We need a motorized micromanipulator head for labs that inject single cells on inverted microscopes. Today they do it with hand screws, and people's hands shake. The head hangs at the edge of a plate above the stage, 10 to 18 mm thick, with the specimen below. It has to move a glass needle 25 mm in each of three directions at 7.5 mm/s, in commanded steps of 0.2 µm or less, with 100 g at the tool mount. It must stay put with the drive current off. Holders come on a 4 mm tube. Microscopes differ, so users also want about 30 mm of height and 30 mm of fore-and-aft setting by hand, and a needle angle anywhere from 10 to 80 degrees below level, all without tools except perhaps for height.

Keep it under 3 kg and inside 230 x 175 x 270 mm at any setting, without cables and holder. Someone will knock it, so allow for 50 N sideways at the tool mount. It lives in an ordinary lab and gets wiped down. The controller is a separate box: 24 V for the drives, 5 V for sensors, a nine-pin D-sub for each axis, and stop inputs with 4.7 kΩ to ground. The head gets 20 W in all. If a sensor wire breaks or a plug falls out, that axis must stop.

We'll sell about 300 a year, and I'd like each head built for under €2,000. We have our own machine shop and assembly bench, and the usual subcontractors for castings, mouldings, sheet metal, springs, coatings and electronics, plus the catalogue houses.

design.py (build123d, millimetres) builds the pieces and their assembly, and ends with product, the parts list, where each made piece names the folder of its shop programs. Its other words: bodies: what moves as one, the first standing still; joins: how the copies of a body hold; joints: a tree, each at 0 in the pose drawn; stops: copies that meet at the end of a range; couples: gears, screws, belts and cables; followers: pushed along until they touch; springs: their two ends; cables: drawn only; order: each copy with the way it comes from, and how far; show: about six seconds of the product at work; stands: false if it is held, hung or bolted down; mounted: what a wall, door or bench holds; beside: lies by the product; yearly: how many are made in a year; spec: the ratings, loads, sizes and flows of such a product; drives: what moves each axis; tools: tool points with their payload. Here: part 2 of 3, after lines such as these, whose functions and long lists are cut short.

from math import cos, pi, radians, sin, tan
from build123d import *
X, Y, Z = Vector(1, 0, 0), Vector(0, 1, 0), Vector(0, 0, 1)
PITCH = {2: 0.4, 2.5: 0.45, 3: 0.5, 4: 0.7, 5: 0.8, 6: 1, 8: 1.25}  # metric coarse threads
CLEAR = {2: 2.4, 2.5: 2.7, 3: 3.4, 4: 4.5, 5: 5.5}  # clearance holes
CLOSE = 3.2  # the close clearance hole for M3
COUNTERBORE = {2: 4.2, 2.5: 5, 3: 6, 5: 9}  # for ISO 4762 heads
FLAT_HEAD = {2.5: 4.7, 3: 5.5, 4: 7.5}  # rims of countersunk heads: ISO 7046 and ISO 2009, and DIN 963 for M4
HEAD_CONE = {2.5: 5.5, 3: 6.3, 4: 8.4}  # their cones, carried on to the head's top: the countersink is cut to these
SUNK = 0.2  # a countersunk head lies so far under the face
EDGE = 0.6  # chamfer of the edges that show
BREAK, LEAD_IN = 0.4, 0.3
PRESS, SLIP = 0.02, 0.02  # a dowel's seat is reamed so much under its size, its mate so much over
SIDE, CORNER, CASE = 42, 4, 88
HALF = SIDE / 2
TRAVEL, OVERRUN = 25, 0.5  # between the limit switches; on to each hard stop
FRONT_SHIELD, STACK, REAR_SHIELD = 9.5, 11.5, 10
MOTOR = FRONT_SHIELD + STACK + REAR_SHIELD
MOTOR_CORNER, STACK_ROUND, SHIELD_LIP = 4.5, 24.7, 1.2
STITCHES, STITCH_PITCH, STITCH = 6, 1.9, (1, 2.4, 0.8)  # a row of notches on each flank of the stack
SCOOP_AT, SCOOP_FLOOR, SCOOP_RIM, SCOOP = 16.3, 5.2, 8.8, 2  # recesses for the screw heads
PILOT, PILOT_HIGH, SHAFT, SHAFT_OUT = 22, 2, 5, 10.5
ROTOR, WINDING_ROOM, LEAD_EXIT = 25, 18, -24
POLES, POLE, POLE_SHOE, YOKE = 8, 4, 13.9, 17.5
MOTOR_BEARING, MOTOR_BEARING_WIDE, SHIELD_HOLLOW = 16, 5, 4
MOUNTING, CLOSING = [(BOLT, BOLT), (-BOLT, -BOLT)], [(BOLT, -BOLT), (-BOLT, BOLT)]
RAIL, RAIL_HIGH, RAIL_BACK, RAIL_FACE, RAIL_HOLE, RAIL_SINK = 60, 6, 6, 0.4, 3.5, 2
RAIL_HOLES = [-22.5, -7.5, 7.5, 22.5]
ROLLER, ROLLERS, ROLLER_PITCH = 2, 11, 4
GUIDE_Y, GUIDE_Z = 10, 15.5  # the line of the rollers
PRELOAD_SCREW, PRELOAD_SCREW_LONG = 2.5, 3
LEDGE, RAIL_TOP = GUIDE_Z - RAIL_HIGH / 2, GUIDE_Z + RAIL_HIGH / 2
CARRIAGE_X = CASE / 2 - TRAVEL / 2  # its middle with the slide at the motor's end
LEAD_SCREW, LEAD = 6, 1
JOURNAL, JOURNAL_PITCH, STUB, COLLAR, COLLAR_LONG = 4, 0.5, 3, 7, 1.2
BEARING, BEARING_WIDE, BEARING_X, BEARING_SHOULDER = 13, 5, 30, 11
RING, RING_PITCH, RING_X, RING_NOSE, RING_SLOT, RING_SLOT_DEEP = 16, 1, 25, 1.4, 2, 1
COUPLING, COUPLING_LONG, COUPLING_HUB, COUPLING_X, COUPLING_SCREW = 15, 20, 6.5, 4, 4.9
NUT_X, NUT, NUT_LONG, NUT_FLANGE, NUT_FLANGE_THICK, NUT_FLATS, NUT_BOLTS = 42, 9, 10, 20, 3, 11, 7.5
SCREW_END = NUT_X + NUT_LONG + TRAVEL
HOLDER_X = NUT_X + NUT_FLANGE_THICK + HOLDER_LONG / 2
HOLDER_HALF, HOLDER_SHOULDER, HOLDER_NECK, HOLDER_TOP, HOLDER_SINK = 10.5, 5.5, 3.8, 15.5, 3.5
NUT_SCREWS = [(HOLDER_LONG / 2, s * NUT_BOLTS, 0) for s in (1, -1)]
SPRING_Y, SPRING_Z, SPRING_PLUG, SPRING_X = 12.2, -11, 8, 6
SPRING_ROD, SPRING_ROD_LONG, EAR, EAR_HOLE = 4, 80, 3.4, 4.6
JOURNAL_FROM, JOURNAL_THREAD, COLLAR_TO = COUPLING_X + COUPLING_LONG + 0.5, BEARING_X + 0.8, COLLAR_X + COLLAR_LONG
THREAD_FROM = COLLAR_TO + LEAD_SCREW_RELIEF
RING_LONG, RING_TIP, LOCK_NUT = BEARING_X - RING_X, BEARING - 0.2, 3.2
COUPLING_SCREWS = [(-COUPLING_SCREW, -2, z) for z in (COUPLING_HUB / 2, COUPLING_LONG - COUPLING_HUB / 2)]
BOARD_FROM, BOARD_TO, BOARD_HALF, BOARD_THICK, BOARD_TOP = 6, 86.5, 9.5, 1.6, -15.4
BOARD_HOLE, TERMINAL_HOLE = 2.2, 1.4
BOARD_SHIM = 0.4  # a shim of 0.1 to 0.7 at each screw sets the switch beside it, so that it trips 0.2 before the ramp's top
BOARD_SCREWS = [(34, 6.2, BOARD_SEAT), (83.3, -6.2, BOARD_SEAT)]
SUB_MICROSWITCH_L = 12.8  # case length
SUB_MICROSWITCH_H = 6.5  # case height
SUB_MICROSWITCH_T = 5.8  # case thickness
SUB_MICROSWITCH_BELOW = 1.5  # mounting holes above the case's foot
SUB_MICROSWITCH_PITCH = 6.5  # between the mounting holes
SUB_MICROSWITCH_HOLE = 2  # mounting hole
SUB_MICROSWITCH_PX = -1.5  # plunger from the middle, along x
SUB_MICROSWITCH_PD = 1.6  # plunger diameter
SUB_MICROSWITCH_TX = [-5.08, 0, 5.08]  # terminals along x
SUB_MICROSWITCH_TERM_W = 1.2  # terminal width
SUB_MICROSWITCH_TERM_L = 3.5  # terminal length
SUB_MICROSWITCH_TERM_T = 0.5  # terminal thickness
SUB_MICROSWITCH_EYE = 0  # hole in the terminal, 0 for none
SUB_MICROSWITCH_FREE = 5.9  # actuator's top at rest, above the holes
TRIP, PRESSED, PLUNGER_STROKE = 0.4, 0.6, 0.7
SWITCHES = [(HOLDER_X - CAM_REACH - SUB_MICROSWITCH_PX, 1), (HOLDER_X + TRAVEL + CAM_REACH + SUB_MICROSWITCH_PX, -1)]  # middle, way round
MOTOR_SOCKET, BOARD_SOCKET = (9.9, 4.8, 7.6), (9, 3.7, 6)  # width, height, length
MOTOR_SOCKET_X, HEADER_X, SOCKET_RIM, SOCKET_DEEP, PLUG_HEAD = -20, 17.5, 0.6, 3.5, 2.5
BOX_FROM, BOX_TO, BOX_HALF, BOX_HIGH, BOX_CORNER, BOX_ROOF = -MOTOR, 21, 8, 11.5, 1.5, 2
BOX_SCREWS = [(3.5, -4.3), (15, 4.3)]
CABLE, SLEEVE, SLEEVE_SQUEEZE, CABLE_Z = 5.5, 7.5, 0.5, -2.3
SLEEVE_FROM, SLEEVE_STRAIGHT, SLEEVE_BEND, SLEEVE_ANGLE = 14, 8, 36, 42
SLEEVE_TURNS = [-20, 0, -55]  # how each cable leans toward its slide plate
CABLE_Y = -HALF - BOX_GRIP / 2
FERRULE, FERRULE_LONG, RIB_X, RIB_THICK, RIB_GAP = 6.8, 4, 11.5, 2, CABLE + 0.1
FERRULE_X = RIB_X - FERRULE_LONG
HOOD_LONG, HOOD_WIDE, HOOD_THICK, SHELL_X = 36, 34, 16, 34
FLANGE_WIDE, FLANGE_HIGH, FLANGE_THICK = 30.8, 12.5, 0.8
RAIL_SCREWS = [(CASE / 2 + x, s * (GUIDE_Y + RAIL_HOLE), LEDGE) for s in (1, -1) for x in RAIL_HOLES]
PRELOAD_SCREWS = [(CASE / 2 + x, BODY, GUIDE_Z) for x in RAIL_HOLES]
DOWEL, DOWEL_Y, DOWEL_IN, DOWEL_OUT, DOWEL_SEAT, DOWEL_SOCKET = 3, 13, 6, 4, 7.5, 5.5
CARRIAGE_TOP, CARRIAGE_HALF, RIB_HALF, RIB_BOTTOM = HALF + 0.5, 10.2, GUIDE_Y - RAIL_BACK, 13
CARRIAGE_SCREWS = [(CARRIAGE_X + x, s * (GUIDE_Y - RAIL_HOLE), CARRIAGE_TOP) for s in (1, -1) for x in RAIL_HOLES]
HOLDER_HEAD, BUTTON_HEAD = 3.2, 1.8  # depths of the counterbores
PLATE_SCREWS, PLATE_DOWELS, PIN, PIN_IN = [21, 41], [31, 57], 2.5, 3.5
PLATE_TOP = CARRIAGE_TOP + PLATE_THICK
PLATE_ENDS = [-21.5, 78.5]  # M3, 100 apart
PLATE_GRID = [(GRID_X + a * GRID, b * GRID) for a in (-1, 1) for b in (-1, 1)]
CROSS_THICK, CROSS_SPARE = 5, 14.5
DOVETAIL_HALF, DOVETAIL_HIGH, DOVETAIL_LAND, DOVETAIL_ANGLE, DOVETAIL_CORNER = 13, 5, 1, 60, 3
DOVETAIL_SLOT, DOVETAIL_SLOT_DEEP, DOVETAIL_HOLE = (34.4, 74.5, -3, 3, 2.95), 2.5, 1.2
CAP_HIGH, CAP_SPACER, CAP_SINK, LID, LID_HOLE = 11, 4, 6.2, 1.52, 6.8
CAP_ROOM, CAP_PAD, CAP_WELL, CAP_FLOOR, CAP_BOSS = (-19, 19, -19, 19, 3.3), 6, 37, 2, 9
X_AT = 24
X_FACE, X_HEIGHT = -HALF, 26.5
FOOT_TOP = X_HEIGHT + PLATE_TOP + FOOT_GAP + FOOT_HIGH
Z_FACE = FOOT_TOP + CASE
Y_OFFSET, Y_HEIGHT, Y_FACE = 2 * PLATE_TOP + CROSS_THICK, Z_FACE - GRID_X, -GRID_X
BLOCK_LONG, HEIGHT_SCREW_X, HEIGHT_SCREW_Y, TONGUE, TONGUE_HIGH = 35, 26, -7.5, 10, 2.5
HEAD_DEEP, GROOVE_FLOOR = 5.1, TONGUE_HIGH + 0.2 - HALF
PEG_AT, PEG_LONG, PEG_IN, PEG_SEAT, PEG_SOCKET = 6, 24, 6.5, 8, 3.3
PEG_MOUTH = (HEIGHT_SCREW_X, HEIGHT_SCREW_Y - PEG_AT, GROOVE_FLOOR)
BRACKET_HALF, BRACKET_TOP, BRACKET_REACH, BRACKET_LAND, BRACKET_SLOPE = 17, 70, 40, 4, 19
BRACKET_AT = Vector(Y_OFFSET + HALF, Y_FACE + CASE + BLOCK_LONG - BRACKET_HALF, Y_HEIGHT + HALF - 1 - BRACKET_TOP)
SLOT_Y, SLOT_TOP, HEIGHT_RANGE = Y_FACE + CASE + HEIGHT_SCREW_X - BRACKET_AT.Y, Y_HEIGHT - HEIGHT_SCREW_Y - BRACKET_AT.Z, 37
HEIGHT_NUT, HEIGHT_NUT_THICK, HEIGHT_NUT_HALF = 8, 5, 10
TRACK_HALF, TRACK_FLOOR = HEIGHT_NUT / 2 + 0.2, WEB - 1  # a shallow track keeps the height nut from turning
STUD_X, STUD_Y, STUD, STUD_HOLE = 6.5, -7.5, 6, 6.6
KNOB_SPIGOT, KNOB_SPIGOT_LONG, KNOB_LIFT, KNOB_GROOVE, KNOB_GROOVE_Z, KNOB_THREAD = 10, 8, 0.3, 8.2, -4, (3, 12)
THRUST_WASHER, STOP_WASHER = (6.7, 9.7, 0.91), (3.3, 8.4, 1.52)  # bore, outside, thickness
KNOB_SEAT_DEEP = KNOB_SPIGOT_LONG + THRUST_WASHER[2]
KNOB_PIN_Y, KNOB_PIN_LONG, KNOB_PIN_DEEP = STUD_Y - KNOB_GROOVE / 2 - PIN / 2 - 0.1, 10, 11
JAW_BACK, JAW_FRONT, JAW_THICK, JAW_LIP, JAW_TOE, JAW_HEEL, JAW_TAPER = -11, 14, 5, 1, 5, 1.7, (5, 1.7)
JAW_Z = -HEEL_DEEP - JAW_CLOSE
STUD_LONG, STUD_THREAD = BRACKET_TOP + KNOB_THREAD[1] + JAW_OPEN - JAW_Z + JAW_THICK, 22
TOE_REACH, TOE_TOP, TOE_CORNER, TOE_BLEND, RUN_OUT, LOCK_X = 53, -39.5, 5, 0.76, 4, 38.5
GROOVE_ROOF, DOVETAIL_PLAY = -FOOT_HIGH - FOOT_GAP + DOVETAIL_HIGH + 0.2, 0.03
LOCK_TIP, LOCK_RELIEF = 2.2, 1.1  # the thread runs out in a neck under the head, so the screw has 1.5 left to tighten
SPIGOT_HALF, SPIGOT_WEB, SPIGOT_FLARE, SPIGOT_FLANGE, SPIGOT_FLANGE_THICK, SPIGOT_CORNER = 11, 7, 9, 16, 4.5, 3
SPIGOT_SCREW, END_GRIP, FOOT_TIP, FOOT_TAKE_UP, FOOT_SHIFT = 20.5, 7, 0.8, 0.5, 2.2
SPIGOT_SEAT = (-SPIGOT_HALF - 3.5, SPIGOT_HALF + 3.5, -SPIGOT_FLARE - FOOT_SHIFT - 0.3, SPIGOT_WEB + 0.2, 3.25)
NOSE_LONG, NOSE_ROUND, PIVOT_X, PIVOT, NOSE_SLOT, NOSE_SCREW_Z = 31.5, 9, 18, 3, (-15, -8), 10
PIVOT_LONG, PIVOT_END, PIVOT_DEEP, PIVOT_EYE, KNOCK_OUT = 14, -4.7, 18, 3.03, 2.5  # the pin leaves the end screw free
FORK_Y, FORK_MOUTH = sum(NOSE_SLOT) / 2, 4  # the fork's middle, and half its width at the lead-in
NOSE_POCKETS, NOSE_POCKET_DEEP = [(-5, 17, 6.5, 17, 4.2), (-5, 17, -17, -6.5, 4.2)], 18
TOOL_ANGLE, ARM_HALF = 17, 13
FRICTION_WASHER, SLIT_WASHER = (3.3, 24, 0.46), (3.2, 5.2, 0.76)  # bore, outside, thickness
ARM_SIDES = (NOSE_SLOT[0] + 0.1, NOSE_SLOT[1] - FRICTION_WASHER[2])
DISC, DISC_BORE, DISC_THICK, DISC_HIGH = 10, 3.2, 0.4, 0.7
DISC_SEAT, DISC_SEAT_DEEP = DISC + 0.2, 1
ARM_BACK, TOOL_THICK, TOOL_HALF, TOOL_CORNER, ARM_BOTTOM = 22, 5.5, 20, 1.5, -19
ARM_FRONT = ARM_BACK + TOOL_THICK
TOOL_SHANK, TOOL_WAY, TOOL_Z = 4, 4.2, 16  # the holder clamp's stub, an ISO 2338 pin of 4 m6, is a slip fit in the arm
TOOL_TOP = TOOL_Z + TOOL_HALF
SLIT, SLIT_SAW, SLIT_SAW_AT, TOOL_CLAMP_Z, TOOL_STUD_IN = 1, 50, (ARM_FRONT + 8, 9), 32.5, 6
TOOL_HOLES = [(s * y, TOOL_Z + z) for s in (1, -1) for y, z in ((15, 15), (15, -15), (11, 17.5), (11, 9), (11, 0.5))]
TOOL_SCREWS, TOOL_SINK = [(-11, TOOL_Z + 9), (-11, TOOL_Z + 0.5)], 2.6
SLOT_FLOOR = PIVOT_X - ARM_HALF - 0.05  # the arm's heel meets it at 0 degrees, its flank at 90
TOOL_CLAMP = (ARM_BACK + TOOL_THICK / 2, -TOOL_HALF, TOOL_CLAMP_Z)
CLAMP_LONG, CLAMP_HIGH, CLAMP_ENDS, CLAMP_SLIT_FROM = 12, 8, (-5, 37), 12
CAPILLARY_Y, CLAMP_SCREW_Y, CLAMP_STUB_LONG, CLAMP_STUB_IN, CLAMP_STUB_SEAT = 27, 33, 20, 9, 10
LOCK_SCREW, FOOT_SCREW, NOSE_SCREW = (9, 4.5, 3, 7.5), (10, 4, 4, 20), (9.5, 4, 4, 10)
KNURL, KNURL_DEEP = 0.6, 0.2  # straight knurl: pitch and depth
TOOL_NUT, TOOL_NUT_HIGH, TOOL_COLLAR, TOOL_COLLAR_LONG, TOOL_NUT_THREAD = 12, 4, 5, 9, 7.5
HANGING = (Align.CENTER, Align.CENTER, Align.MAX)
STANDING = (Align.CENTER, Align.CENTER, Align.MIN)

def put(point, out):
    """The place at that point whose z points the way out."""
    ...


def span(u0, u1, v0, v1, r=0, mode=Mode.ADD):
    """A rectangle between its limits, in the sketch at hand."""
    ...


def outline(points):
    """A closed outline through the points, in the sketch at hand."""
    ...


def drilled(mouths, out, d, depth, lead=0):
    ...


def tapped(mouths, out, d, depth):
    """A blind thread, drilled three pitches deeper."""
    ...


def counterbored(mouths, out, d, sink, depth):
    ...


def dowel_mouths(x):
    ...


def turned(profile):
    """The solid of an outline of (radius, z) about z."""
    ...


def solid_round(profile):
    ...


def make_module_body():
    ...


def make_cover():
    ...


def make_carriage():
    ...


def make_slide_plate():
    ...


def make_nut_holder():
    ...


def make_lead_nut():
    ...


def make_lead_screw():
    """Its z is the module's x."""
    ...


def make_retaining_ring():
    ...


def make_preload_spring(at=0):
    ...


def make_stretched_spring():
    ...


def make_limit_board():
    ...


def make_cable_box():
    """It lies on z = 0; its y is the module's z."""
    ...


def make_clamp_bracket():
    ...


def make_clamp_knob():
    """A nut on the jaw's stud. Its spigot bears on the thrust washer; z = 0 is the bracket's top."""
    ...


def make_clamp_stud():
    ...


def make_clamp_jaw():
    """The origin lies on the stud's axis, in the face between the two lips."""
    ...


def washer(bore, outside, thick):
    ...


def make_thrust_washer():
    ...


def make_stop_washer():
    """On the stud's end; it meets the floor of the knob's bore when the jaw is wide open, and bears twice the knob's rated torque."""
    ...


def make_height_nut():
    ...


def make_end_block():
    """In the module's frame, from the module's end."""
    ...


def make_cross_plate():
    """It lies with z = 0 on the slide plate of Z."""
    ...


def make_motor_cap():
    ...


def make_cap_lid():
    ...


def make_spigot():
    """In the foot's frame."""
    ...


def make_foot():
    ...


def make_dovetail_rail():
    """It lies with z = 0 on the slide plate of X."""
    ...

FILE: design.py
# The tool head

def make_nose_block():
    """In the module's frame, from the module's end."""
    with BuildPart() as nose:
        with BuildSketch(Plane.XZ) as side:
            span(0, NOSE_LONG, -HALF, HALF)
            fillet(side.vertices().group_by(Axis.X)[-1], NOSE_ROUND)
        extrude(amount=HALF, both=True)
        fillet(nose.edges().filter_by(lambda e: abs(e.center().Y) > HALF - 1 and e.center().X > 1), CORNER)
        with BuildSketch():
            span(SLOT_FLOOR, SIDE, *NOSE_SLOT)
            outline([(NOSE_LONG - FORK_MOUTH, FORK_Y), (NOSE_LONG, FORK_Y - FORK_MOUTH), (NOSE_LONG, FORK_Y + FORK_MOUTH)])
        extrude(amount=SIDE, both=True, mode=Mode.SUBTRACT)
        with BuildSketch(Plane.YZ):
            for pocket in NOSE_POCKETS:
                span(*pocket)
        extrude(amount=NOSE_POCKET_DEEP, mode=Mode.SUBTRACT)
        counterbored([(NOSE_LONG, 0, 0)], X, 5, NOSE_LONG - END_GRIP, NOSE_LONG)
        drilled(dowel_mouths(0), -X, DOWEL + SLIP, DOWEL_SOCKET, LEAD_IN)
        drilled([(PIVOT_X, -HALF, 0)], -Y, PIVOT - PRESS, PIVOT_DEEP)
        drilled([(PIVOT_X, HALF, 0)], Y, KNOCK_OUT, HALF)
        drilled([(PIVOT_X, -HALF, NOSE_SCREW_Z)], -Y, NOSE_SCREW[2], HALF + NOSE_SLOT[0])
    return nose.part


def make_tool_arm():
    with BuildPart() as arm:
        with BuildSketch(Plane.YZ.offset(ARM_BACK)):
            span(-TOOL_HALF, TOOL_HALF, ARM_BOTTOM, TOOL_TOP, TOOL_CORNER)
        extrude(amount=TOOL_THICK)
        with BuildSketch(Plane.XZ.offset(-ARM_SIDES[0])):
            Circle(ARM_HALF)
            span(0, ARM_BACK, -ARM_HALF, ARM_HALF)
            span(-ARM_HALF, 0, 0, ARM_HALF)
        extrude(amount=ARM_SIDES[1] - ARM_SIDES[0], dir=Y)
        with BuildSketch(Plane.XZ):
            with Locations(SLIT_SAW_AT):
                Circle(SLIT_SAW / 2)
                Rectangle(SLIT_SAW, SLIT_SAW, align=(Align.CENTER, Align.MIN))
        extrude(amount=SLIT / 2, both=True, mode=Mode.SUBTRACT)
        drilled([(ARM_FRONT, 0, TOOL_Z)], X, TOOL_SHANK + SLIP, TOOL_THICK)
        drilled([(0, ARM_SIDES[0], 0)], -Y, PIVOT_EYE, ARM_SIDES[1] - ARM_SIDES[0])
        drilled([(0, ARM_SIDES[0], 0)], -Y, DISC_SEAT, DISC_SEAT_DEEP)
        counterbored([(ARM_BACK, y, z) for y, z in TOOL_SCREWS], -X, 2.5, TOOL_SINK, TOOL_THICK)
        drilled([TOOL_CLAMP], -Y, CLOSE, TOOL_HALF)
        tapped([TOOL_CLAMP], -Y, 3, TOOL_HALF + TOOL_STUD_IN + 1)
    return arm.part


def make_tool_plate():
    """It lies with z = 0 on the arm; its x is the arm's y."""
    with BuildPart() as plate:
        with BuildSketch():
            span(-TOOL_HALF, TOOL_HALF, TOOL_Z - TOOL_HALF, TOOL_TOP, TOOL_CORNER)
        extrude(amount=TOOL_THICK)
        chamfer(plate.edges().group_by(Axis.Z)[-1], BREAK)
        drilled([(0, TOOL_Z, TOOL_THICK)], Z, TOOL_WAY, TOOL_THICK, EDGE)
        drilled([(x, y, TOOL_THICK) for x, y in TOOL_HOLES], Z, 2.5, TOOL_THICK)
    return plate.part


def make_holder_clamp():
    """The origin lies on the stub's axis, in the face that meets the tool plate"""
    with BuildPart() as clamp:
        with BuildSketch():
            span(0, CLAMP_LONG, *CLAMP_ENDS, TOOL_CORNER)
        extrude(amount=CLAMP_HIGH / 2, both=True)
        with BuildSketch():
            span(0, CLAMP_LONG, CLAMP_SLIT_FROM, CLAMP_ENDS[1])
        extrude(amount=SLIT / 2, both=True, mode=Mode.SUBTRACT)
        drilled([(0, 0, 0)], -X, TOOL_SHANK - PRESS, CLAMP_STUB_SEAT, LEAD_IN)
        drilled([(0, CAPILLARY_Y, 0)], -X, TOOL_SHANK + SLIP, CLAMP_LONG, LEAD_IN)
        drilled([(CLAMP_LONG / 2, CLAMP_SCREW_Y, CLAMP_HIGH / 2)], Z, 3, CLAMP_HIGH)
        drilled([(CLAMP_LONG / 2, CLAMP_SCREW_Y, CLAMP_HIGH / 2)], Z, CLEAR[3], CLAMP_HIGH / 2)
    return clamp.part


def make_friction_washer():
    """It lies between the tool arm and the fork's far cheek"""
    return washer(*FRICTION_WASHER)


def make_slit_washer():
    """It lies on the stud in the clamp's slit, so that an empty clamp closes no further than it springs back"""
    return washer(*SLIT_WASHER)


def thumb_head(head, high):
    """The outline of a knurled head that stands on z = 0."""
    return [(head / 2 - 0.4, 0), (head / 2, 0.4), (head / 2, high - 0.4), (head / 2 - 0.4, high)]


def knurl(head, high):
    """Cuts the grooves into such a head, in the part at hand."""
    with BuildSketch() as grooves:
        with PolarLocations(head / 2, round(pi * head / KNURL)):
            RegularPolygon(KNURL_DEEP, 4)
    extrude(grooves.sketch, amount=high, mode=Mode.SUBTRACT)


def thumb_outline(screw, tip):
    head, high, d, length = screw
    return [*[(r, z - length) for r, z in tip], (d / 2, 0), *thumb_head(head, high)]


LOCK_OUTLINE = thumb_outline(LOCK_SCREW, [(LOCK_TIP / 2, 0), (LOCK_TIP / 2, 2.4), (LOCK_SCREW[2] / 2, 2.7)])
FOOT_OUTLINE = thumb_outline(FOOT_SCREW, [(FOOT_TIP, 0), (FOOT_SCREW[2] / 2, FOOT_SCREW[2] / 2 - FOOT_TIP)])
NOSE_OUTLINE = thumb_outline(NOSE_SCREW, [(NOSE_SCREW[2] / 2 - 0.4, 0), (NOSE_SCREW[2] / 2, 0.4)])
TOOL_NUT_OUTLINE = [(TOOL_COLLAR / 2, -TOOL_COLLAR_LONG), (TOOL_COLLAR / 2, 0), *thumb_head(TOOL_NUT, TOOL_NUT_HIGH)]


def thumb_screw(profile, screw):
    with BuildPart() as thumb:
        add(solid_round(profile))
        knurl(*screw[:2])
    return thumb.part


def make_lock_screw():
    with BuildPart() as lock:
        add(thumb_screw(LOCK_OUTLINE, LOCK_SCREW))
        with BuildSketch(Plane.XZ):
            span(LOCK_TIP / 2, LOCK_SCREW[2], -LOCK_RELIEF, 0)
        revolve(axis=Axis.Z, mode=Mode.SUBTRACT)
    return lock.part


def make_foot_screw():
    return thumb_screw(FOOT_OUTLINE, FOOT_SCREW)


def make_nose_screw():
    return thumb_screw(NOSE_OUTLINE, NOSE_SCREW)


def make_tool_nut():
    with BuildPart() as nut:
        add(solid_round(TOOL_NUT_OUTLINE))
        knurl(TOOL_NUT, TOOL_NUT_HIGH)
        tapped([(0, 0, -TOOL_COLLAR_LONG)], -Z, 3, TOOL_NUT_THREAD)
    return nut.part


# Bought units. The motor's z is the module's x.

def shield(top, thick, inward):
    """A cast end shield under z = top, hollow toward the stack, with a lip at each corner."""
    face = top if inward > 0 else top - thick
    with BuildPart() as cast:
        with BuildSketch(Plane.XY.offset(top)):
            RectangleRounded(SIDE, SIDE, MOTOR_CORNER)
        extrude(amount=-thick)
        with BuildSketch(Plane.XY.offset(face)):
            RectangleRounded(SIDE, SIDE, MOTOR_CORNER)
            Circle(STACK_ROUND + 0.05, mode=Mode.SUBTRACT)
        extrude(amount=inward * SHIELD_LIP)
        drilled([(0, 0, face)], inward * Z, 2 * WINDING_ROOM, SHIELD_HOLLOW)
        drilled([(0, 0, face)], inward * Z, MOTOR_BEARING, SHIELD_HOLLOW + MOTOR_BEARING_WIDE)
        drilled([(0, 0, top)], Z, SHAFT + 0.1, thick)
        drilled([(x, y, top) for x, y in MOUNTING], Z, 3.2, thick)
    return cast.part


def make_front_shield():
    with BuildPart() as front:
        add(shield(0, FRONT_SHIELD, -1))
        Cylinder(PILOT / 2, PILOT_HIGH, align=STANDING)
        drilled([(0, 0, PILOT_HIGH)], Z, SHAFT + 0.1, PILOT_HIGH)
        drilled([(x, y, 0) for x, y in CLOSING], Z, 3, FRONT_SHIELD)
    return front.part


def make_rear_shield():
    with BuildPart() as rear:
        add(shield(REAR_SHIELD - MOTOR, REAR_SHIELD, 1))
        chamfer(rear.faces().sort_by(Axis.Z)[0].outer_wire().edges(), EDGE)
        with Locations((0, 0, -MOTOR)), GridLocations(2 * SCOOP_AT, 2 * SCOOP_AT, 2, 2):
            Cone(SCOOP_RIM, SCOOP_FLOOR, SCOOP, align=STANDING, mode=Mode.SUBTRACT)
        drilled([(x, y, -MOTOR) for x, y in CLOSING], -Z, 3.2, REAR_SHIELD)
        drilled([(0, 0, -MOTOR)], -Z, SHAFT + 0.1, 1, EDGE)
        drilled([(-HALF, 0, LEAD_EXIT)], -X, 3.5, 5)
    return rear.part


def make_stator():
    with BuildPart() as stack:
        with BuildSketch(Plane.XY.offset(-FRONT_SHIELD)):
            Circle(POLE_SHOE)
            with PolarLocations(POLE_SHOE - 0.6, POLES, 180 / POLES):
                Rectangle(3, 1.6, mode=Mode.SUBTRACT)
            with PolarLocations((POLE_SHOE + YOKE) / 2, POLES):
                Rectangle(YOKE - POLE_SHOE + 1, POLE)
            Circle(ROTOR / 2 + 0.1, mode=Mode.SUBTRACT)
            add((Rectangle(SIDE, SIDE, mode=Mode.PRIVATE) & Circle(STACK_ROUND, mode=Mode.PRIVATE)) - Circle(YOKE, mode=Mode.PRIVATE))
        extrude(amount=-STACK)
        drilled([(x, y, -FRONT_SHIELD) for x, y in MOUNTING + CLOSING], Z, 3.2, STACK)
        with Locations((0, 0, -FRONT_SHIELD - STACK / 2)), PolarLocations(HALF, 4):
            with Locations(*[(0, 0, (k - (STITCHES - 1) / 2) * STITCH_PITCH) for k in range(STITCHES)]):
                Box(*STITCH, mode=Mode.SUBTRACT)
    return stack.part


def make_windings():
    with BuildPart() as coils:
        with Locations((0, 0, -FRONT_SHIELD - STACK / 2)), PolarLocations(15.3, POLES):
            Box(2.6, 9, STACK + 5)
            Box(2.6, POLE, STACK, mode=Mode.SUBTRACT)
        with BuildSketch(Plane.XY.offset(-FRONT_SHIELD - STACK - 2.5)):
            Circle(17)
            Circle(14, mode=Mode.SUBTRACT)
        extrude(amount=-1)
    return coils.part


def make_motor_bearing():
    """Size 625, with its shields."""
    with BuildPart() as bearing:
        with BuildSketch(Plane.XZ):
            span(SHAFT / 2 + 0.03, MOTOR_BEARING / 2, 0, MOTOR_BEARING_WIDE, 0.2)
            for z in (0, MOTOR_BEARING_WIDE):
                span(3.8, 6.7, z - 0.4, z + 0.4, mode=Mode.SUBTRACT)
        revolve(axis=Axis.Z)
    return bearing.part


def make_rotor():
    top, shaft, core, magnet = -FRONT_SHIELD, SHAFT / 2, ROTOR / 2, 4.7
    return turned([(0, EDGE - MOTOR), (shaft, EDGE - MOTOR), (shaft, top - STACK), (core, top - STACK),
                   (core, top - STACK + magnet), (core - 1, top - STACK + magnet), (core - 1, top - magnet), (core, top - magnet),
                   (core, top), (shaft, top), (shaft, SHAFT_OUT - LEAD_IN), (shaft - LEAD_IN, SHAFT_OUT), (0, SHAFT_OUT)])


def make_coupling():
    with BuildPart() as coupling:
        Cylinder(COUPLING / 2, COUPLING_LONG, align=STANDING)
        with BuildSketch(Plane.XZ):
            for k in range(5):  # the folds of the bellows
                span(5.2, COUPLING, COUPLING_HUB + 1.5 * k, COUPLING_HUB + 1.5 * k + 1)
            span(0, 4.8, COUPLING_HUB, COUPLING_LONG - COUPLING_HUB)
        revolve(axis=Axis.Z, mode=Mode.SUBTRACT)
        drilled([(0, 0, 0)], -Z, SHAFT, COUPLING_HUB, LEAD_IN)
        drilled([(0, 0, COUPLING_LONG)], Z, STUB, COUPLING_HUB, LEAD_IN)
        with BuildSketch(Plane.XZ):
            span(-COUPLING, 0, 0, COUPLING_HUB)
            span(-COUPLING, 0, COUPLING_LONG - COUPLING_HUB, COUPLING_LONG)
        extrude(amount=0.3, both=True, mode=Mode.SUBTRACT)
        drilled(COUPLING_SCREWS, Y, COUNTERBORE[2], 6)
        drilled(COUPLING_SCREWS, -Y, 2.2, 2)
        drilled(COUPLING_SCREWS, -Y, 2, 9)
    return coupling.part


def make_inner_ring():
    return turned([(JOURNAL / 2, 0), (3.3, 0), (3.3, BEARING_WIDE), (JOURNAL / 2, BEARING_WIDE)])


def make_outer_ring():
    """With its balls and shields."""
    r, w = BEARING / 2, BEARING_WIDE
    return turned([(3.33, 0.4), (5.2, 0.4), (5.2, 0), (r - 0.2, 0), (r, 0.2), (r, w - 0.2), (r - 0.2, w), (5.2, w), (5.2, w - 0.4), (3.33, w - 0.4)])


def guide_rail(hole):
    """The rollers run along x through the origin; the rail lies on +y, with its counterbores up."""
    vee = ROLLER * 0.707 + 0.01
    with BuildPart() as rail:
        with BuildSketch(Plane.YZ):
            span(RAIL_FACE, RAIL_BACK, -RAIL_HIGH / 2, RAIL_HIGH / 2)
            RegularPolygon(vee, 4, mode=Mode.SUBTRACT)
        extrude(amount=RAIL / 2, both=True)
        mouths = [(x, RAIL_HOLE, RAIL_HIGH / 2) for x in RAIL_HOLES]
        drilled(mouths, Z, hole, RAIL_HIGH)
        drilled(mouths, Z, 4.2, RAIL_SINK)
    return rail.part


def make_fixed_rail():
    with BuildPart() as rail:
        add(guide_rail(2.55))
        with Locations(*[put((s * RAIL / 2, 2.3, 0), s * X) for s in (1, -1)]):
            Cylinder(1.8, 1.2, align=STANDING)  # the end screws keep the cage in
    return rail.part


def make_moving_rail():
    return guide_rail(3)


def make_roller_cage():
    with BuildPart() as cage:
        Box(ROLLERS * ROLLER_PITCH, 0.5, 5)
        with Locations(*[Location(((k - ROLLERS // 2) * ROLLER_PITCH, 0, 0), (45 if k % 2 else -45, 0, 0)) for k in range(ROLLERS)]):
            Cylinder(ROLLER / 2, ROLLER - 0.1)
    return cage.part


def make_sub_microswitch_case():
    top = SUB_MICROSWITCH_H - SUB_MICROSWITCH_BELOW
    with BuildPart() as case:
        with Locations((0, top - SUB_MICROSWITCH_H / 2, SUB_MICROSWITCH_T / 2)):
            Box(SUB_MICROSWITCH_L, SUB_MICROSWITCH_H, SUB_MICROSWITCH_T)
        chamfer(case.edges().filter_by(Axis.Z), 0.4)
        with Locations((-SUB_MICROSWITCH_PITCH / 2, 0, SUB_MICROSWITCH_T / 2), (SUB_MICROSWITCH_PITCH / 2, 0, SUB_MICROSWITCH_T / 2)):
            Cylinder(SUB_MICROSWITCH_HOLE / 2, SUB_MICROSWITCH_T, mode=Mode.SUBTRACT)
        with Locations(Location((SUB_MICROSWITCH_PX, top - 1, SUB_MICROSWITCH_T / 2), (90, 0, 0))):
            Cylinder(SUB_MICROSWITCH_PD / 2 + 0.05, 2.4, mode=Mode.SUBTRACT)  # the plunger's guide
        with BuildSketch(Plane.XY.offset(SUB_MICROSWITCH_T - 1.2)):
            with Locations((0, top - SUB_MICROSWITCH_H / 2)):
                Rectangle(SUB_MICROSWITCH_L, SUB_MICROSWITCH_H)
                Rectangle(SUB_MICROSWITCH_L - 0.4, SUB_MICROSWITCH_H - 0.4, mode=Mode.SUBTRACT)
        extrude(amount=0.15, mode=Mode.SUBTRACT)  # joint of case and cover
    return case.part


def make_sub_microswitch_plunger():
    foot = SUB_MICROSWITCH_H - SUB_MICROSWITCH_BELOW - 1.2
    with BuildPart() as plunger:
        with Locations(Location((SUB_MICROSWITCH_PX, (SUB_MICROSWITCH_FREE + foot) / 2, SUB_MICROSWITCH_T / 2), (90, 0, 0))):
            Cylinder(SUB_MICROSWITCH_PD / 2, SUB_MICROSWITCH_FREE - foot)
        fillet(plunger.edges().group_by(Axis.Y)[-1], SUB_MICROSWITCH_PD / 5)
    return plunger.part


def make_sub_microswitch_terminals():
    with BuildPart() as tabs:
        with Locations(*[(x, -SUB_MICROSWITCH_BELOW - SUB_MICROSWITCH_TERM_L / 2, SUB_MICROSWITCH_T / 2) for x in SUB_MICROSWITCH_TX]):
            Box(SUB_MICROSWITCH_TERM_T, SUB_MICROSWITCH_TERM_L, SUB_MICROSWITCH_TERM_W)
        if SUB_MICROSWITCH_EYE:
            with Locations(*[Location((x, -SUB_MICROSWITCH_BELOW - SUB_MICROSWITCH_TERM_L + 2.2, SUB_MICROSWITCH_T / 2), (0, 90, 0))
                             for x in SUB_MICROSWITCH_TX]):
                Cylinder(SUB_MICROSWITCH_EYE / 2, 2, mode=Mode.SUBTRACT)
    return tabs.part


def make_socket(wide, high, long):
    """The origin is the middle of its mouth, which opens toward z; it lies on its -y side."""
    with BuildPart() as socket:
        Box(wide, high, long, align=HANGING)
        Box(wide - 2 * SOCKET_RIM, high - 2 * SOCKET_RIM, SOCKET_DEEP, align=HANGING, mode=Mode.SUBTRACT)
        with Locations((0, high / 2, 0)):
            Box(2, 1.4, SOCKET_DEEP, align=HANGING, mode=Mode.SUBTRACT)  # keyway
    return socket.part


def make_plug(wide, high, _):
    with BuildPart() as plug:
        Box(wide - 2 * SOCKET_RIM, high - 2 * SOCKET_RIM, SOCKET_DEEP, align=HANGING)
        with Locations((0, high / 2 - 0.4, 0)):
            Box(1.9, SOCKET_RIM, SOCKET_DEEP, align=HANGING)
        Box(wide - 0.4, high - 0.4, PLUG_HEAD, align=STANDING)
    return plug.part


def make_cable_sleeve():
    """It starts at the origin along x, and bends toward -y."""
    with BuildPart() as sleeve:
        with BuildLine() as path:
            Line((0, 0), (SLEEVE_STRAIGHT, 0))
            JernArc((SLEEVE_STRAIGHT, 0), (1, 0), SLEEVE_BEND, -SLEEVE_ANGLE)
        with BuildSketch(Plane.YZ):
            Circle(SLEEVE / 2)
            Circle(CABLE / 2, mode=Mode.SUBTRACT)
        sweep(path=path.line)
    return sleeve.part


def make_ferrule():
    bore, r = CABLE / 2, FERRULE / 2
    return turned([(bore, 0), (r, 0), (r, FERRULE_LONG - LEAD_IN), (r - LEAD_IN, FERRULE_LONG), (bore, FERRULE_LONG)])


def make_plug_hood():
    """Hood of a DE-9 plug: it lies on z = 0, and the cable comes in along x at x = 0."""
    with BuildPart() as hood:
        with BuildSketch():
            outline([(0, -6), (8, -7), (22, -HOOD_WIDE / 2), (HOOD_LONG, -HOOD_WIDE / 2), (HOOD_LONG, HOOD_WIDE / 2), (22, HOOD_WIDE / 2), (8, 7),
                     (0, 6)])
        extrude(amount=HOOD_THICK)
        chamfer(hood.edges().filter_by(Plane.XY), 1.5)
        drilled([(0, 0, HOOD_THICK / 2)], -X, CABLE, 10)
        with Locations(Plane((SHELL_X, 0, HOOD_THICK / 2), x_dir=Z, z_dir=X)):  # its halves close over the shell's flange
            Box(FLANGE_HIGH, FLANGE_WIDE, FLANGE_THICK, align=STANDING, mode=Mode.SUBTRACT)
            Box(FLANGE_HIGH - 2, FLANGE_WIDE - 0.6, HOOD_LONG, align=STANDING, mode=Mode.SUBTRACT)
    return hood.part


def make_plug_shell():
    """DE-9 shell with its nine pins, and locking screws 25 apart."""
    with BuildPart() as shell:
        with BuildSketch():
            RectangleRounded(FLANGE_WIDE, FLANGE_HIGH, 1)
        extrude(amount=FLANGE_THICK)
        with BuildSketch() as dee:
            Trapezoid(18.5, 9, 80)
            fillet(dee.vertices(), 2.5)
            offset(amount=-0.4, mode=Mode.SUBTRACT)
            with Locations((0, -1.42)), GridLocations(2.77, 0, 5, 1):
                Circle(0.5)
            with Locations((0, 1.42)), GridLocations(2.77, 0, 4, 1):
                Circle(0.5)
            with GridLocations(25, 0, 2, 1):
                Circle(1.4)
        extrude(amount=6.5)
    return shell.part


# Standard parts

def shank(d, length, top=0):
    return [(0, -length), (0.38 * d, -length), (d / 2, 0.12 * d - length), (d / 2, top)]


def driven(blank, top, d, drive):
    """A screw with its hexagon socket, slot or cross."""
    with BuildPart() as screw:
        add(blank)
        with BuildSketch(Plane.XY.offset(top)):
            if drive == "slot":
                Rectangle(3 * d, 0.27 * d)
            elif drive == "cross":
                Rectangle(d, 0.23 * d)
                Rectangle(0.23 * d, d)
            else:
                RegularPolygon(drive / 2, 6, major_radius=False)
        extrude(amount=-d * {"slot": 0.27, "cross": 0.35}.get(drive, 0.55), mode=Mode.SUBTRACT)
    return screw.part


def make_cap_screw(d, length):
    """ISO 4762."""
    head, key = {2: (3.8, 1.5), 2.5: (4.5, 2), 3: (5.5, 2.5), 5: (8.5, 4)}[d]
    return driven(turned([*shank(d, length), (head / 2, 0), (head / 2, 0.9 * d), (head / 2 - 0.08 * d, d), (0, d)]), d, d, key)


def make_flat_screw(d, length, drive="cross"):
    """ISO 7046; with a slot, ISO 2009 or DIN 963."""
    rim, cone = FLAT_HEAD[d] / 2, HEAD_CONE[d] / 2
    return driven(turned([*shank(d, length, d / 2 - cone), (rim, rim - cone), (rim, 0), (0, 0)]), 0, d, drive)


def make_button_screw(length):
    """ISO 7380 M3."""
    return driven(turned([*shank(3, length), (2.85, 0), (2.85, 0.25), (2.6, 0.66), (1.3, 1.65), (0, 1.65)]), 1.65, 2, 2)


def make_pan_screw(d, length):
    """ISO 7045."""
    head, high = {2: (4, 1.6), 3: (5.6, 2.4)}[d]
    with BuildPart() as blank:
        add(turned([*shank(d, length), (head / 2, 0), (head / 2, high), (0, high)]))
        fillet(blank.edges().group_by(Axis.Z)[-1], 0.6 * high)
    return driven(blank.part, high, d, "cross")


def make_cheese_screw(length):
    """ISO 1207 M3."""
    return driven(turned([*shank(3, length), (2.75, 0), (2.7, 1.7), (2.4, 2), (0, 2)]), 2, 3, "slot")


def make_set_screw(d, length):
    """ISO 4026."""
    tip = {2.5: 1.9, 8: 6.8}[d] / 2
    return driven(turned([(0, -length), (tip, -length), (d / 2, d / 2 - tip - length), (d / 2, 0), (0, 0)]), 0, min(d, length), {2.5: 1.3, 8: 4}[d])


def make_clamp_screw():
    """DIN 653 M3 x 8."""
    return turned([*shank(3, 8), *thumb_head(12, 2.5), (0, 2.5)])


def make_pin(d, length):
    """ISO 2338, or a length of threaded rod."""
    with BuildPart() as pin:
        Cylinder(d / 2, length, align=STANDING)
        chamfer(pin.edges().filter_by(GeomType.CIRCLE), 0.1 * d)
    return pin.part


def make_disc_spring():
    """Unloaded, with its rim on z = 0."""
    return turned([(DISC / 2, 0), (DISC / 2, DISC_THICK), (DISC_BORE / 2, DISC_HIGH), (DISC_BORE / 2, DISC_HIGH - DISC_THICK)])


def make_lock_nut():
    """ISO 4032 M4 x 0.5."""
    with BuildPart() as nut:
        with BuildSketch():
            RegularPolygon(3.5, 6, major_radius=False)
        extrude(amount=LOCK_NUT)
        add(turned([(2, 0), (3.4, 0), (4.1, 0.4), (4.1, LOCK_NUT - 0.4), (3.4, LOCK_NUT), (2, LOCK_NUT)]), mode=Mode.INTERSECT)
    return nut.part


def make_sleeve(bore, outside, length):
    """A washer or a spacer."""
    return turned([(bore / 2, 0), (outside / 2, 0), (outside / 2, length), (bore / 2, length)])


# Places

Y_CASE = Plane((Y_OFFSET, Y_FACE, Y_HEIGHT), x_dir=Y, z_dir=-X).location
Z_CASE = Plane((0, 0, Z_FACE), x_dir=-Z, z_dir=X).location
X_CASE = Pos(X_FACE, 0, X_HEIGHT)
CASES, STANDS_AT = [Y_CASE, Z_CASE, X_CASE], [0, 0, X_AT]
SLIDES = [case * Pos(at) for case, at in zip(CASES, STANDS_AT)]
Z_SLIDE, X_SLIDE = SLIDES[1:]
AXIAL = Plane.YZ.location  # z along the screw
ON_SIDE = Plane((0, -HALF, 0), x_dir=X, z_dir=-Y).location
SWITCH_PLACES = [Plane((x, s * SUB_MICROSWITCH_T / 2, BOARD_TOP + SUB_MICROSWITCH_BELOW), x_dir=s * X, z_dir=-s * Y).location for x, s in SWITCHES]
BRACKET = Pos(BRACKET_AT)

KNOB_AT = BRACKET * Pos(STUD_X, STUD_Y, BRACKET_TOP)
JAW = BRACKET * Pos(STUD_X, STUD_Y, JAW_Z)
BLOCK, FOOT, NOSE = Y_CASE * Pos(CASE), Pos(0, 0, FOOT_TOP), X_CASE * Pos(CASE)
CAP = Z_CASE * Plane((SCOOP - MOTOR - CAP_SPACER, 0, 0), x_dir=Y, z_dir=-X).location
TOOL = NOSE * Pos(PIVOT_X) * Rot(0, TOOL_ANGLE, 0)
SLEEVES = [case * Pos(SLEEVE_FROM, CABLE_Y, CABLE_Z) * Rot(turn, 0, 0) for case, turn in zip(CASES, SLEEVE_TURNS)]
MOTOR_MOUTH = Plane((MOTOR_SOCKET_X, -HALF - MOTOR_SOCKET[1] / 2, 0), x_dir=Z, z_dir=X).location
BOARD_MOUTH = Plane((HEADER_X, -BOARD_HALF, BOARD_TOP + BOARD_SOCKET[1] / 2), x_dir=X, z_dir=-Y).location
SPRUNG = [Y_CASE, X_CASE]
DISCS_MEET = (NOSE_SLOT[0] + ARM_SIDES[0] + DISC_SEAT_DEEP) / 2
HOLDER_CLAMP = Pos(-170, 165, CLAMP_HIGH / 2)
PLUGS = [Location((x, y, 0), (0, 0, 0)) for x, y in ((-150, 62), (-170, 98), (-190, 134))]


def along(x):
    return AXIAL * Pos(0, 0, x)


def each(frames, places, piece):
    return [frame * place * piece for frame in frames for place in places]


def guides(x, turn):
    """The places of a rail or cage on both sides; a rail that is turned over lies inside the rollers."""
    return [Location((x, s * GUIDE_Y, GUIDE_Z), (turn, 0, 0 if s > 0 else 180)) for s in (1, -1)]


def at(place, *point):
    return [round(v, 3) for v in (place * Pos(*point)).position]


def way(place, direction):
    return [round(v, 4) for v in (place * Pos(direction)).position - place.position]


if __name__ == "__main__":
    flat_m3x8, cap_m5x16 = make_flat_screw(3, 8), make_cap_screw(5, 16)
    motor_heads = lambda spots: [put((SCOOP - MOTOR, y, z), -X) for y, z in spots]
    cap_heads = lambda spots: [put((SCOOP - MOTOR - CAP_SPACER - CAP_PAD, y, z), -X) for y, z in spots]
    plunger, cage = make_sub_microswitch_plunger(), make_roller_cage()
    assembly = Compound(children=[
        BRACKET * make_clamp_bracket(),  # Clamp bracket-1
        KNOB_AT * Pos(0, 0, -KNOB_SEAT_DEEP) * make_thrust_washer(),  # Thrust washer-1
        KNOB_AT * make_clamp_knob(),  # Clamp knob-1
        BRACKET * put((0.2, KNOB_PIN_Y, BRACKET_TOP + KNOB_GROOVE_Z), X) * make_pin(PIN, KNOB_PIN_LONG),  # Knob pin-1
        JAW * make_clamp_jaw(),  # Clamp jaw-1
        JAW * Pos(0, 0, -JAW_THICK) * make_clamp_stud(),  # Clamp stud-1
        JAW * Pos(0, 0, STUD_LONG - JAW_THICK) * make_stop_washer(),  # Stop washer-1
        JAW * Pos(0, 0, STUD_LONG - JAW_THICK + STOP_WASHER[2]) * make_cap_screw(3, 6),  # Stop screw-1
        BLOCK * make_end_block(),  # End block-1
        BLOCK * put((BLOCK_LONG - HEAD_DEEP, 0, 0), X) * make_cap_screw(5, 40),  # Block screw-1
        BLOCK * Pos(PEG_MOUTH) * Pos(0, 0, PEG_IN - PEG_LONG) * make_pin(DOWEL, PEG_LONG),  # Height pin-1
        BLOCK * Pos(HEIGHT_SCREW_X, HEIGHT_SCREW_Y, HALF - HEAD_DEEP) * make_cap_screw(5, 60),  # Height screw-1
        BRACKET * Plane((TRACK_FLOOR, SLOT_Y, SLOT_TOP), x_dir=Z, z_dir=X).location * make_height_nut(),  # Height nut-1
        *each(CASES, [Pos()], make_module_body()),  # Module body
        *each(CASES, [Pos()], make_cover()),  # Cover
        *each(CASES, [put(p, X) for p in dowel_mouths(CASE - DOWEL_IN)], make_pin(DOWEL, DOWEL_IN + DOWEL_OUT)),  # End dowel
        *each(CASES, guides(CASE / 2, 0), make_fixed_rail()),  # Fixed rail
        *[case * place * cage for case, x in zip(CASES, STANDS_AT) for place in guides((CASE / 2 + CARRIAGE_X + x) / 2, 0)],  # Roller cage
        *each(SLIDES, guides(CARRIAGE_X, 180), make_moving_rail()),  # Moving rail
        *each(CASES, [Pos(x, y, RAIL_TOP - RAIL_SINK) for x, y, _ in RAIL_SCREWS], make_cap_screw(2, 8)),  # Rail screw
        *each(CASES, [put((x, GUIDE_Y + RAIL_BACK + PRELOAD_SCREW_LONG, z), Y) for x, _, z in PRELOAD_SCREWS],
              make_set_screw(PRELOAD_SCREW, PRELOAD_SCREW_LONG)),  # Preload screw
        *each(SLIDES, [Pos()], make_carriage()),  # Carriage
        *each(SLIDES, [Pos(x, y, z - BUTTON_HEAD) for x, y, z in CARRIAGE_SCREWS], make_button_screw(5)),  # Carriage screw
        *each(SLIDES, [Pos(x, 0, CARRIAGE_TOP - PIN_IN) for x in PLATE_DOWELS], make_pin(PIN, 6)),  # Plate dowel
        *each(SLIDES, [Pos(0, 0, CARRIAGE_TOP)], make_slide_plate()),  # Slide plate
        *each(SLIDES, [Pos(x, 0, PLATE_TOP - SUNK) for x in PLATE_SCREWS], flat_m3x8),  # Plate screw
        *each(SLIDES, [Pos(HOLDER_X)], make_nut_holder()),  # Nut holder
        *each(SLIDES, [Pos(HOLDER_X, 0, CARRIAGE_TOP - HOLDER_HEAD)], make_cap_screw(3, 8)),  # Holder screw
        *each(SLIDES, [along(NUT_X)], make_lead_nut()),  # Lead nut
        *each(SLIDES, [put((HOLDER_X + x - HOLDER_SINK, y, z), X) for x, y, z in NUT_SCREWS], make_cap_screw(2, 6)),  # Nut screw
        *each(SPRUNG, [put((CASE - 0.5, SPRING_Y, SPRING_Z), -X)], make_pin(SPRING_ROD, SPRING_ROD_LONG)),  # Spring rod
        *each(SPRUNG, [put((0, SPRING_Y, SPRING_Z), -X)], make_set_screw(SPRING_PLUG, SPRING_X)),  # Spring plug
        Y_CASE * put((SPRING_X, SPRING_Y, SPRING_Z), X) * make_preload_spring(),  # Preload spring-1
        X_CASE * put((SPRING_X, SPRING_Y, SPRING_Z), X) * make_stretched_spring(),  # Stretched spring-1
        *each(CASES, [AXIAL], make_lead_screw()),  # Lead screw
        *each(CASES, [along(BEARING_X), along(BEARING_X + BEARING_WIDE)], make_inner_ring()),  # Bearing inner ring
        *each(CASES, [along(BEARING_X), along(BEARING_X + BEARING_WIDE)], make_outer_ring()),  # Bearing outer ring
        *each(CASES, [along(BEARING_X - LOCK_NUT)], make_lock_nut()),  # Lock nut
        *each(CASES, [along(RING_X)], make_retaining_ring()),  # Retaining ring
        *each(CASES, [along(COUPLING_X)], make_coupling()),  # Coupling
        *each(CASES, [along(COUPLING_X) * put(p, -Y) for p in COUPLING_SCREWS], make_cap_screw(2, 6)),  # Coupling screw
        *each(CASES, [AXIAL], make_front_shield()),  # Motor front shield
        *each(CASES, [AXIAL], make_stator()),  # Motor stator
        *each(CASES, [AXIAL], make_windings()),  # Motor windings
        *each(CASES, [AXIAL], make_rotor()),  # Motor rotor
        *each(CASES, [along(SHIELD_HOLLOW - FRONT_SHIELD), along(REAR_SHIELD - MOTOR - SHIELD_HOLLOW - MOTOR_BEARING_WIDE)],
              make_motor_bearing()),  # Motor bearing
        *each(CASES, [AXIAL], make_rear_shield()),  # Motor rear shield
        *each(CASES, [MOTOR_MOUTH], make_socket(*MOTOR_SOCKET)),  # Motor socket
        *each([Y_CASE, X_CASE], motor_heads(CLOSING), make_cheese_screw(25)),  # Closing screw
        *each([Y_CASE, X_CASE], motor_heads(MOUNTING), make_cheese_screw(35)),  # Motor screw
        *each([Z_CASE], cap_heads(CLOSING), make_cheese_screw(35)),  # Motor screw
        *each([Z_CASE], cap_heads(MOUNTING), make_cheese_screw(45)),  # Long motor screw
        *each([Z_CASE], motor_heads(MOUNTING + CLOSING), make_sleeve(3.2, 6, CAP_SPACER)),  # Cap spacer
        CAP * make_motor_cap(),  # Motor cap-1
        CAP * Pos(0, 0, CAP_HIGH) * make_cap_lid(),  # Cap lid-1
        CAP * Pos(0, 0, CAP_HIGH + LID - SUNK) * Rot(0, 0, 60) * make_flat_screw(4, 8, "slot"),  # Lid screw-1
        *each(CASES, [Pos(0, 0, BOARD_TOP - BOARD_THICK)], make_limit_board()),  # Limit board
        *each(CASES, [Pos(x, y, BOARD_TOP) for x, y, _ in BOARD_SCREWS], make_sleeve(BOARD_HOLE, 5, BOARD_SHIM)),  # Board shim
        *each(CASES, [put((x, y, BOARD_TOP - BOARD_THICK), -Z) for x, y, _ in BOARD_SCREWS], make_pan_screw(2, 6)),  # Board screw
        *each(CASES, SWITCH_PLACES, make_sub_microswitch_case()),  # Limit switch
        *each(CASES, SWITCH_PLACES, make_sub_microswitch_terminals()),  # Switch terminals
        *[case * place * Pos(0, -TRIP * (x == end), 0) * plunger
          for case, x in zip(CASES, STANDS_AT) for place, end in zip(SWITCH_PLACES, (0, TRAVEL))],  # Switch plunger
        *each(CASES, [BOARD_MOUTH], make_socket(*BOARD_SOCKET)),  # Board header
        *each(CASES, [BOARD_MOUTH], make_plug(*BOARD_SOCKET)),  # Board plug
        *each(CASES, [MOTOR_MOUTH], make_plug(*MOTOR_SOCKET)),  # Motor plug
        *each(CASES, [ON_SIDE], make_cable_box()),  # Cable box
        *each(CASES, [ON_SIDE * Pos(x, y, BOX_HIGH - SUNK) for x, y in BOX_SCREWS], make_flat_screw(3, 18)),  # Box screw
        *each(CASES, [put((FERRULE_X, CABLE_Y, CABLE_Z), X)], make_ferrule()),  # Cable ferrule
        *each(SLEEVES, [Pos()], make_cable_sleeve()),  # Cable sleeve
        Z_SLIDE * Pos(0, 0, PLATE_TOP) * make_cross_plate(),  # Cross plate-1
        *each([Z_SLIDE], [put((x, y, PLATE_TOP + SUNK), -Z) for x, y in PLATE_GRID], make_flat_screw(2.5, 8)),  # Cross screw
        *each([Z_SLIDE], [Pos(x, 0, PLATE_TOP + CROSS_THICK) for x in PLATE_ENDS], make_pan_screw(3, 8)),  # Z screw
        FOOT * make_spigot(),  # Spigot-1
        *each([Z_CASE, X_CASE], [along(CASE + END_GRIP)], cap_m5x16),  # End screw
        FOOT * make_foot(),  # Foot-1
        FOOT * put((0, -SPIGOT_WEB - FOOT_TAKE_UP - FOOT_SCREW[3], -SPIGOT_SCREW), -Y) * make_foot_screw(),  # Foot screw-1
        Pos(LOCK_X, 0, X_HEIGHT + PLATE_TOP + DOVETAIL_HIGH - DOVETAIL_SLOT_DEEP + LOCK_SCREW[3]) * make_lock_screw(),  # Lock screw-1
        X_SLIDE * Pos(0, 0, PLATE_TOP) * make_dovetail_rail(),  # Dovetail rail-1
        *each([X_SLIDE], [Pos(x, 0, PLATE_TOP + DOVETAIL_HIGH - SUNK) * Rot(0, 0, 60) for x in PLATE_ENDS],
              make_flat_screw(3, 8, "slot")),  # Dovetail screw
        NOSE * make_nose_block(),  # Nose block-1
        NOSE * put((PIVOT_X, PIVOT_END, 0), -Y) * make_pin(PIVOT, PIVOT_LONG),  # Pivot pin-1
        NOSE * put((PIVOT_X, ARM_SIDES[1], 0), Y) * make_friction_washer(),  # Friction washer-1
        NOSE * put((PIVOT_X, ARM_SIDES[0] - NOSE_SCREW[3], NOSE_SCREW_Z), -Y) * make_nose_screw(),  # Nose screw-1
        TOOL * make_tool_arm(),  # Tool arm-1
        *each([TOOL], [put((0, DISCS_MEET - s * DISC_HIGH, 0), s * Y) for s in (-1, 1)], make_disc_spring()),  # Disc spring
        TOOL * along(ARM_FRONT) * make_tool_plate(),  # Tool plate-1
        *each([TOOL], [put((ARM_BACK + TOOL_SINK, y, z), -X) for y, z in TOOL_SCREWS], make_cap_screw(2.5, 6)),  # Tool plate screw
        TOOL * put((TOOL_CLAMP[0], SLIT / 2, TOOL_CLAMP_Z), -Y) * make_slit_washer(),  # Slit washer-1
        TOOL * put((TOOL_CLAMP[0], TOOL_STUD_IN, TOOL_CLAMP_Z), -Y) * make_pin(3, 32),  # Tool stud-1
        TOOL * put(TOOL_CLAMP, -Y) * Pos(0, 0, TOOL_COLLAR_LONG) * make_tool_nut(),  # Tool nut-1
        HOLDER_CLAMP * make_holder_clamp(),  # Holder clamp-1
        HOLDER_CLAMP * put((CLAMP_STUB_IN, 0, 0), -X) * make_pin(TOOL_SHANK, CLAMP_STUB_LONG),  # Clamp stub-1
        HOLDER_CLAMP * Pos(CLAMP_LONG / 2, CLAMP_SCREW_Y, CLAMP_HIGH / 2) * make_clamp_screw(),  # Clamp screw-1
        *each(PLUGS, [Pos()], make_plug_hood()),  # Plug hood
        *each(PLUGS, [Pos(0, 0, HOOD_THICK / 2) * along(SHELL_X)], make_plug_shell()),  # Plug shell
    ])


# The product

def made(folder, material, finish, *threads):
    return {"folder": folder, "material": material, "finish": finish, **({"threads": list(threads)} if threads else {})}


def bought(name, material, finish, grams, *threads):
    return {"bought": name, "material": material, "finish": finish, "grams": grams, **({"threads": list(threads)} if threads else {})}


def thread(d, start, end, male=False, pitch=None):
    return {"male": male, "d": d, "pitch": pitch or PITCH[d], "from": list(start), "to": list(end)}


def screw(name, d, length, finish="zinc steel", sunk=0):
    return bought(f"{name} M{d}x{length}", "steel", finish, round(0.0062 * d * d * (length + d), 2), thread(d, (0, 0, -sunk), (0, 0, -length), True))


def flat_screw(d, length, finish="zinc steel", name="cross-recessed countersunk screw ISO 7046"):
    return screw(name, d, length, finish, (HEAD_CONE[d] - d) / 2)


ALLOY, STAINLESS, TOUGH = "aluminium 6061-T6", "stainless steel 303", "alloy steel 42CrMo4"  # the last is bought quenched and tempered
SATIN, BLACK = "satin anodised aluminium", "black anodised"
STEPPER = "two-phase hybrid stepper motor 42 x 31, 200 steps, 1 A, 0.12 N m, with JST PH socket and plug"
GUIDE = "crossed-roller guide 2-60: two rails 6 x 60 and a cage of 11 rollers"
SWITCH = "subminiature microswitch 12.8 x 6.5 x 5.8, 1 A 125 V, PCB"
SLOTTED, CHEESE = "slotted countersunk screw ISO 2009", "slotted cheese head screw ISO 1207"
ANGULAR = "angular contact ball bearing 724, 4 x 13 x 5, matched back to back with a light preload"
HEADER = "JST ZH side-entry header and plug, 4 poles, 1 A 50 V"
DSUB = "D-sub plug DE-9 with hood, 3 A a pin"

pieces = {
    "Clamp bracket": made("clamp_bracket", ALLOY, SATIN),
    "Clamp knob": made("clamp_knob", ALLOY, "bright anodised aluminium", thread(STUD, (0, 0, KNOB_THREAD[0]), (0, 0, KNOB_THREAD[1]))),
    "Clamp jaw": made("clamp_jaw", TOUGH, "blackened steel"),
    "Thrust washer": made("thrust_washer", "phosphor bronze", "bronze"),
    "Stop washer": made("stop_washer", "phosphor bronze", "bronze"),
    "Clamp stud": made("clamp_stud", TOUGH, "zinc steel", thread(STUD, (0, 0, STUD_LONG - STUD_THREAD), (0, 0, STUD_LONG), True)),
    "End block": made("end_block", ALLOY, SATIN),
    "Height nut": made("height_nut", STAINLESS, "stainless steel", thread(5, (0, 0, 0), (0, 0, HEIGHT_NUT_THICK))),
    "Module body": made("module_body", ALLOY, SATIN, thread(RING, (RING_X, 0, 0), (BEARING_X, 0, 0), pitch=RING_PITCH),
                        thread(SPRING_PLUG, (0, SPRING_Y, SPRING_Z), (SPRING_X, SPRING_Y, SPRING_Z))),
    "Cover": made("cover", "aluminium 5052-H32", "black paint"),
    "Carriage": made("carriage", ALLOY, BLACK),
    "Slide plate": made("slide_plate", "aluminium 7075-T6", BLACK),
    "Nut holder": made("nut_holder", ALLOY, SATIN),
    "Lead nut": made("lead_nut", "phosphor bronze", "bronze", thread(LEAD_SCREW, (0, 0, 0), (0, 0, NUT_LONG))),
    "Lead screw": made("lead_screw", TOUGH, "steel", thread(LEAD_SCREW, (0, 0, THREAD_FROM), (0, 0, SCREW_END), True),
                       thread(JOURNAL, (0, 0, JOURNAL_FROM), (0, 0, JOURNAL_THREAD), True, JOURNAL_PITCH)),
    "Retaining ring": made("retaining_ring", "brass C360", "brass", thread(RING, (0, 0, 0), (0, 0, RING_LONG - RING_NOSE), True, RING_PITCH)),
    "Preload spring": made("preload_spring", "spring steel", "steel"),
    "Stretched spring": made("stretched_spring", "spring steel", "steel"),
    "Limit board": made("limit_board", "FR4", "green"),
    "Cable box": made("cable_box", ALLOY, BLACK),
    "Motor cap": made("motor_cap", ALLOY, SATIN),
    "Cap lid": made("cap_lid", "aluminium 5052-H32", BLACK),
    "Cross plate": made("cross_plate", ALLOY, BLACK),
    "Spigot": made("spigot", "aluminium 7075-T6", SATIN),
    "Foot": made("foot", ALLOY, SATIN, thread(4, (0, -HALF, -SPIGOT_SCREW), (0, SPIGOT_SEAT[2], -SPIGOT_SCREW)),
                 thread(LOCK_SCREW[2], (LOCK_X, 0, TOE_TOP), (LOCK_X, 0, GROOVE_ROOF))),
    "Foot screw": made("foot_screw", STAINLESS, "stainless steel", thread(4, (0, 0, -2), (0, 0, -FOOT_SCREW[3]), True)),
    "Lock screw": made("lock_screw", "free-cutting steel 11SMnPb30", "blackened steel",
                       thread(LOCK_SCREW[2], (0, 0, -LOCK_RELIEF), (0, 0, 2.4 - LOCK_SCREW[3]), True)),
    "Dovetail rail": made("dovetail_rail", ALLOY, SATIN),
    "Nose block": made("nose_block", ALLOY, SATIN, thread(NOSE_SCREW[2], (PIVOT_X, -HALF, NOSE_SCREW_Z), (PIVOT_X, NOSE_SLOT[0], NOSE_SCREW_Z))),
    "Friction washer": made("friction_washer", "phosphor bronze", "bronze"),
    "Nose screw": made("nose_screw", STAINLESS, "stainless steel", thread(NOSE_SCREW[2], (0, 0, -1.5), (0, 0, -NOSE_SCREW[3]), True)),
    "Slit washer": made("slit_washer", "phosphor bronze", "bronze"),
    "Tool arm": made("tool_arm", ALLOY, SATIN),
    "Tool plate": made("tool_plate", ALLOY, SATIN),
    "Tool nut": made("tool_nut", STAINLESS, "stainless steel"),
    "Holder clamp": made("holder_clamp", ALLOY, SATIN, thread(3, *[(CLAMP_LONG / 2, CLAMP_SCREW_Y, -z / 2) for z in (SLIT, CLAMP_HIGH)])),
    "Motor front shield": bought(STEPPER, "die-cast aluminium", "aluminium", 28, *[thread(3, (x, y, 0), (x, y, -FRONT_SHIELD)) for x, y in CLOSING]),
    "Motor stator": bought(STEPPER, "laminated steel", "#2e2733 paint", 68),
    "Motor windings": bought(STEPPER, "copper", "copper", 18),
    "Motor rotor": bought(STEPPER, "steel", "ground steel", 42),
    "Motor rear shield": bought(STEPPER, "die-cast aluminium", "aluminium", 25),
    "Motor bearing": bought(STEPPER, "bearing steel", "ground steel", 4.5),
    "Coupling": bought("bellows coupling 15 x 20 with clamp hubs, bores 5 and 3, 0.5 N m", "stainless steel", "stainless steel", 7,
                       *[thread(2, (x, 0.3, z), (x, 5, z)) for x, _, z in COUPLING_SCREWS]),
    "Bearing inner ring": bought(ANGULAR, "bearing steel", "ground steel", 0.8),
    "Bearing outer ring": bought(ANGULAR, "bearing steel", "ground steel", 2.3),
    "Fixed rail": bought(GUIDE, "bearing steel", "ground steel", 13.5),
    "Moving rail": bought(GUIDE, "bearing steel", "ground steel", 13,
                          *[thread(3, (x, RAIL_HOLE, -RAIL_HIGH / 2), (x, RAIL_HOLE, RAIL_HIGH / 2 - RAIL_SINK)) for x in RAIL_HOLES]),
    "Roller cage": bought(GUIDE, "brass", "brass", 1.2),
    "Limit switch": bought(SWITCH, "pbt", "black plastic", 0.45),
    "Switch plunger": bought(SWITCH, "pbt", "red plastic", 0.01),
    "Switch terminals": bought(SWITCH, "brass", "silver-plated", 0.066),
    "Board header": bought(HEADER, "nylon", "white plastic", 0.15),
    "Board plug": bought(HEADER, "nylon", "white plastic", 0.1),
    "Motor socket": bought(STEPPER, "nylon", "white plastic", 0.3),
    "Motor plug": bought(STEPPER, "nylon", "white plastic", 0.15),
    "Board shim": bought("shim washer 2.2 x 5 x 0.4", "stainless steel", "stainless steel", 0.05),
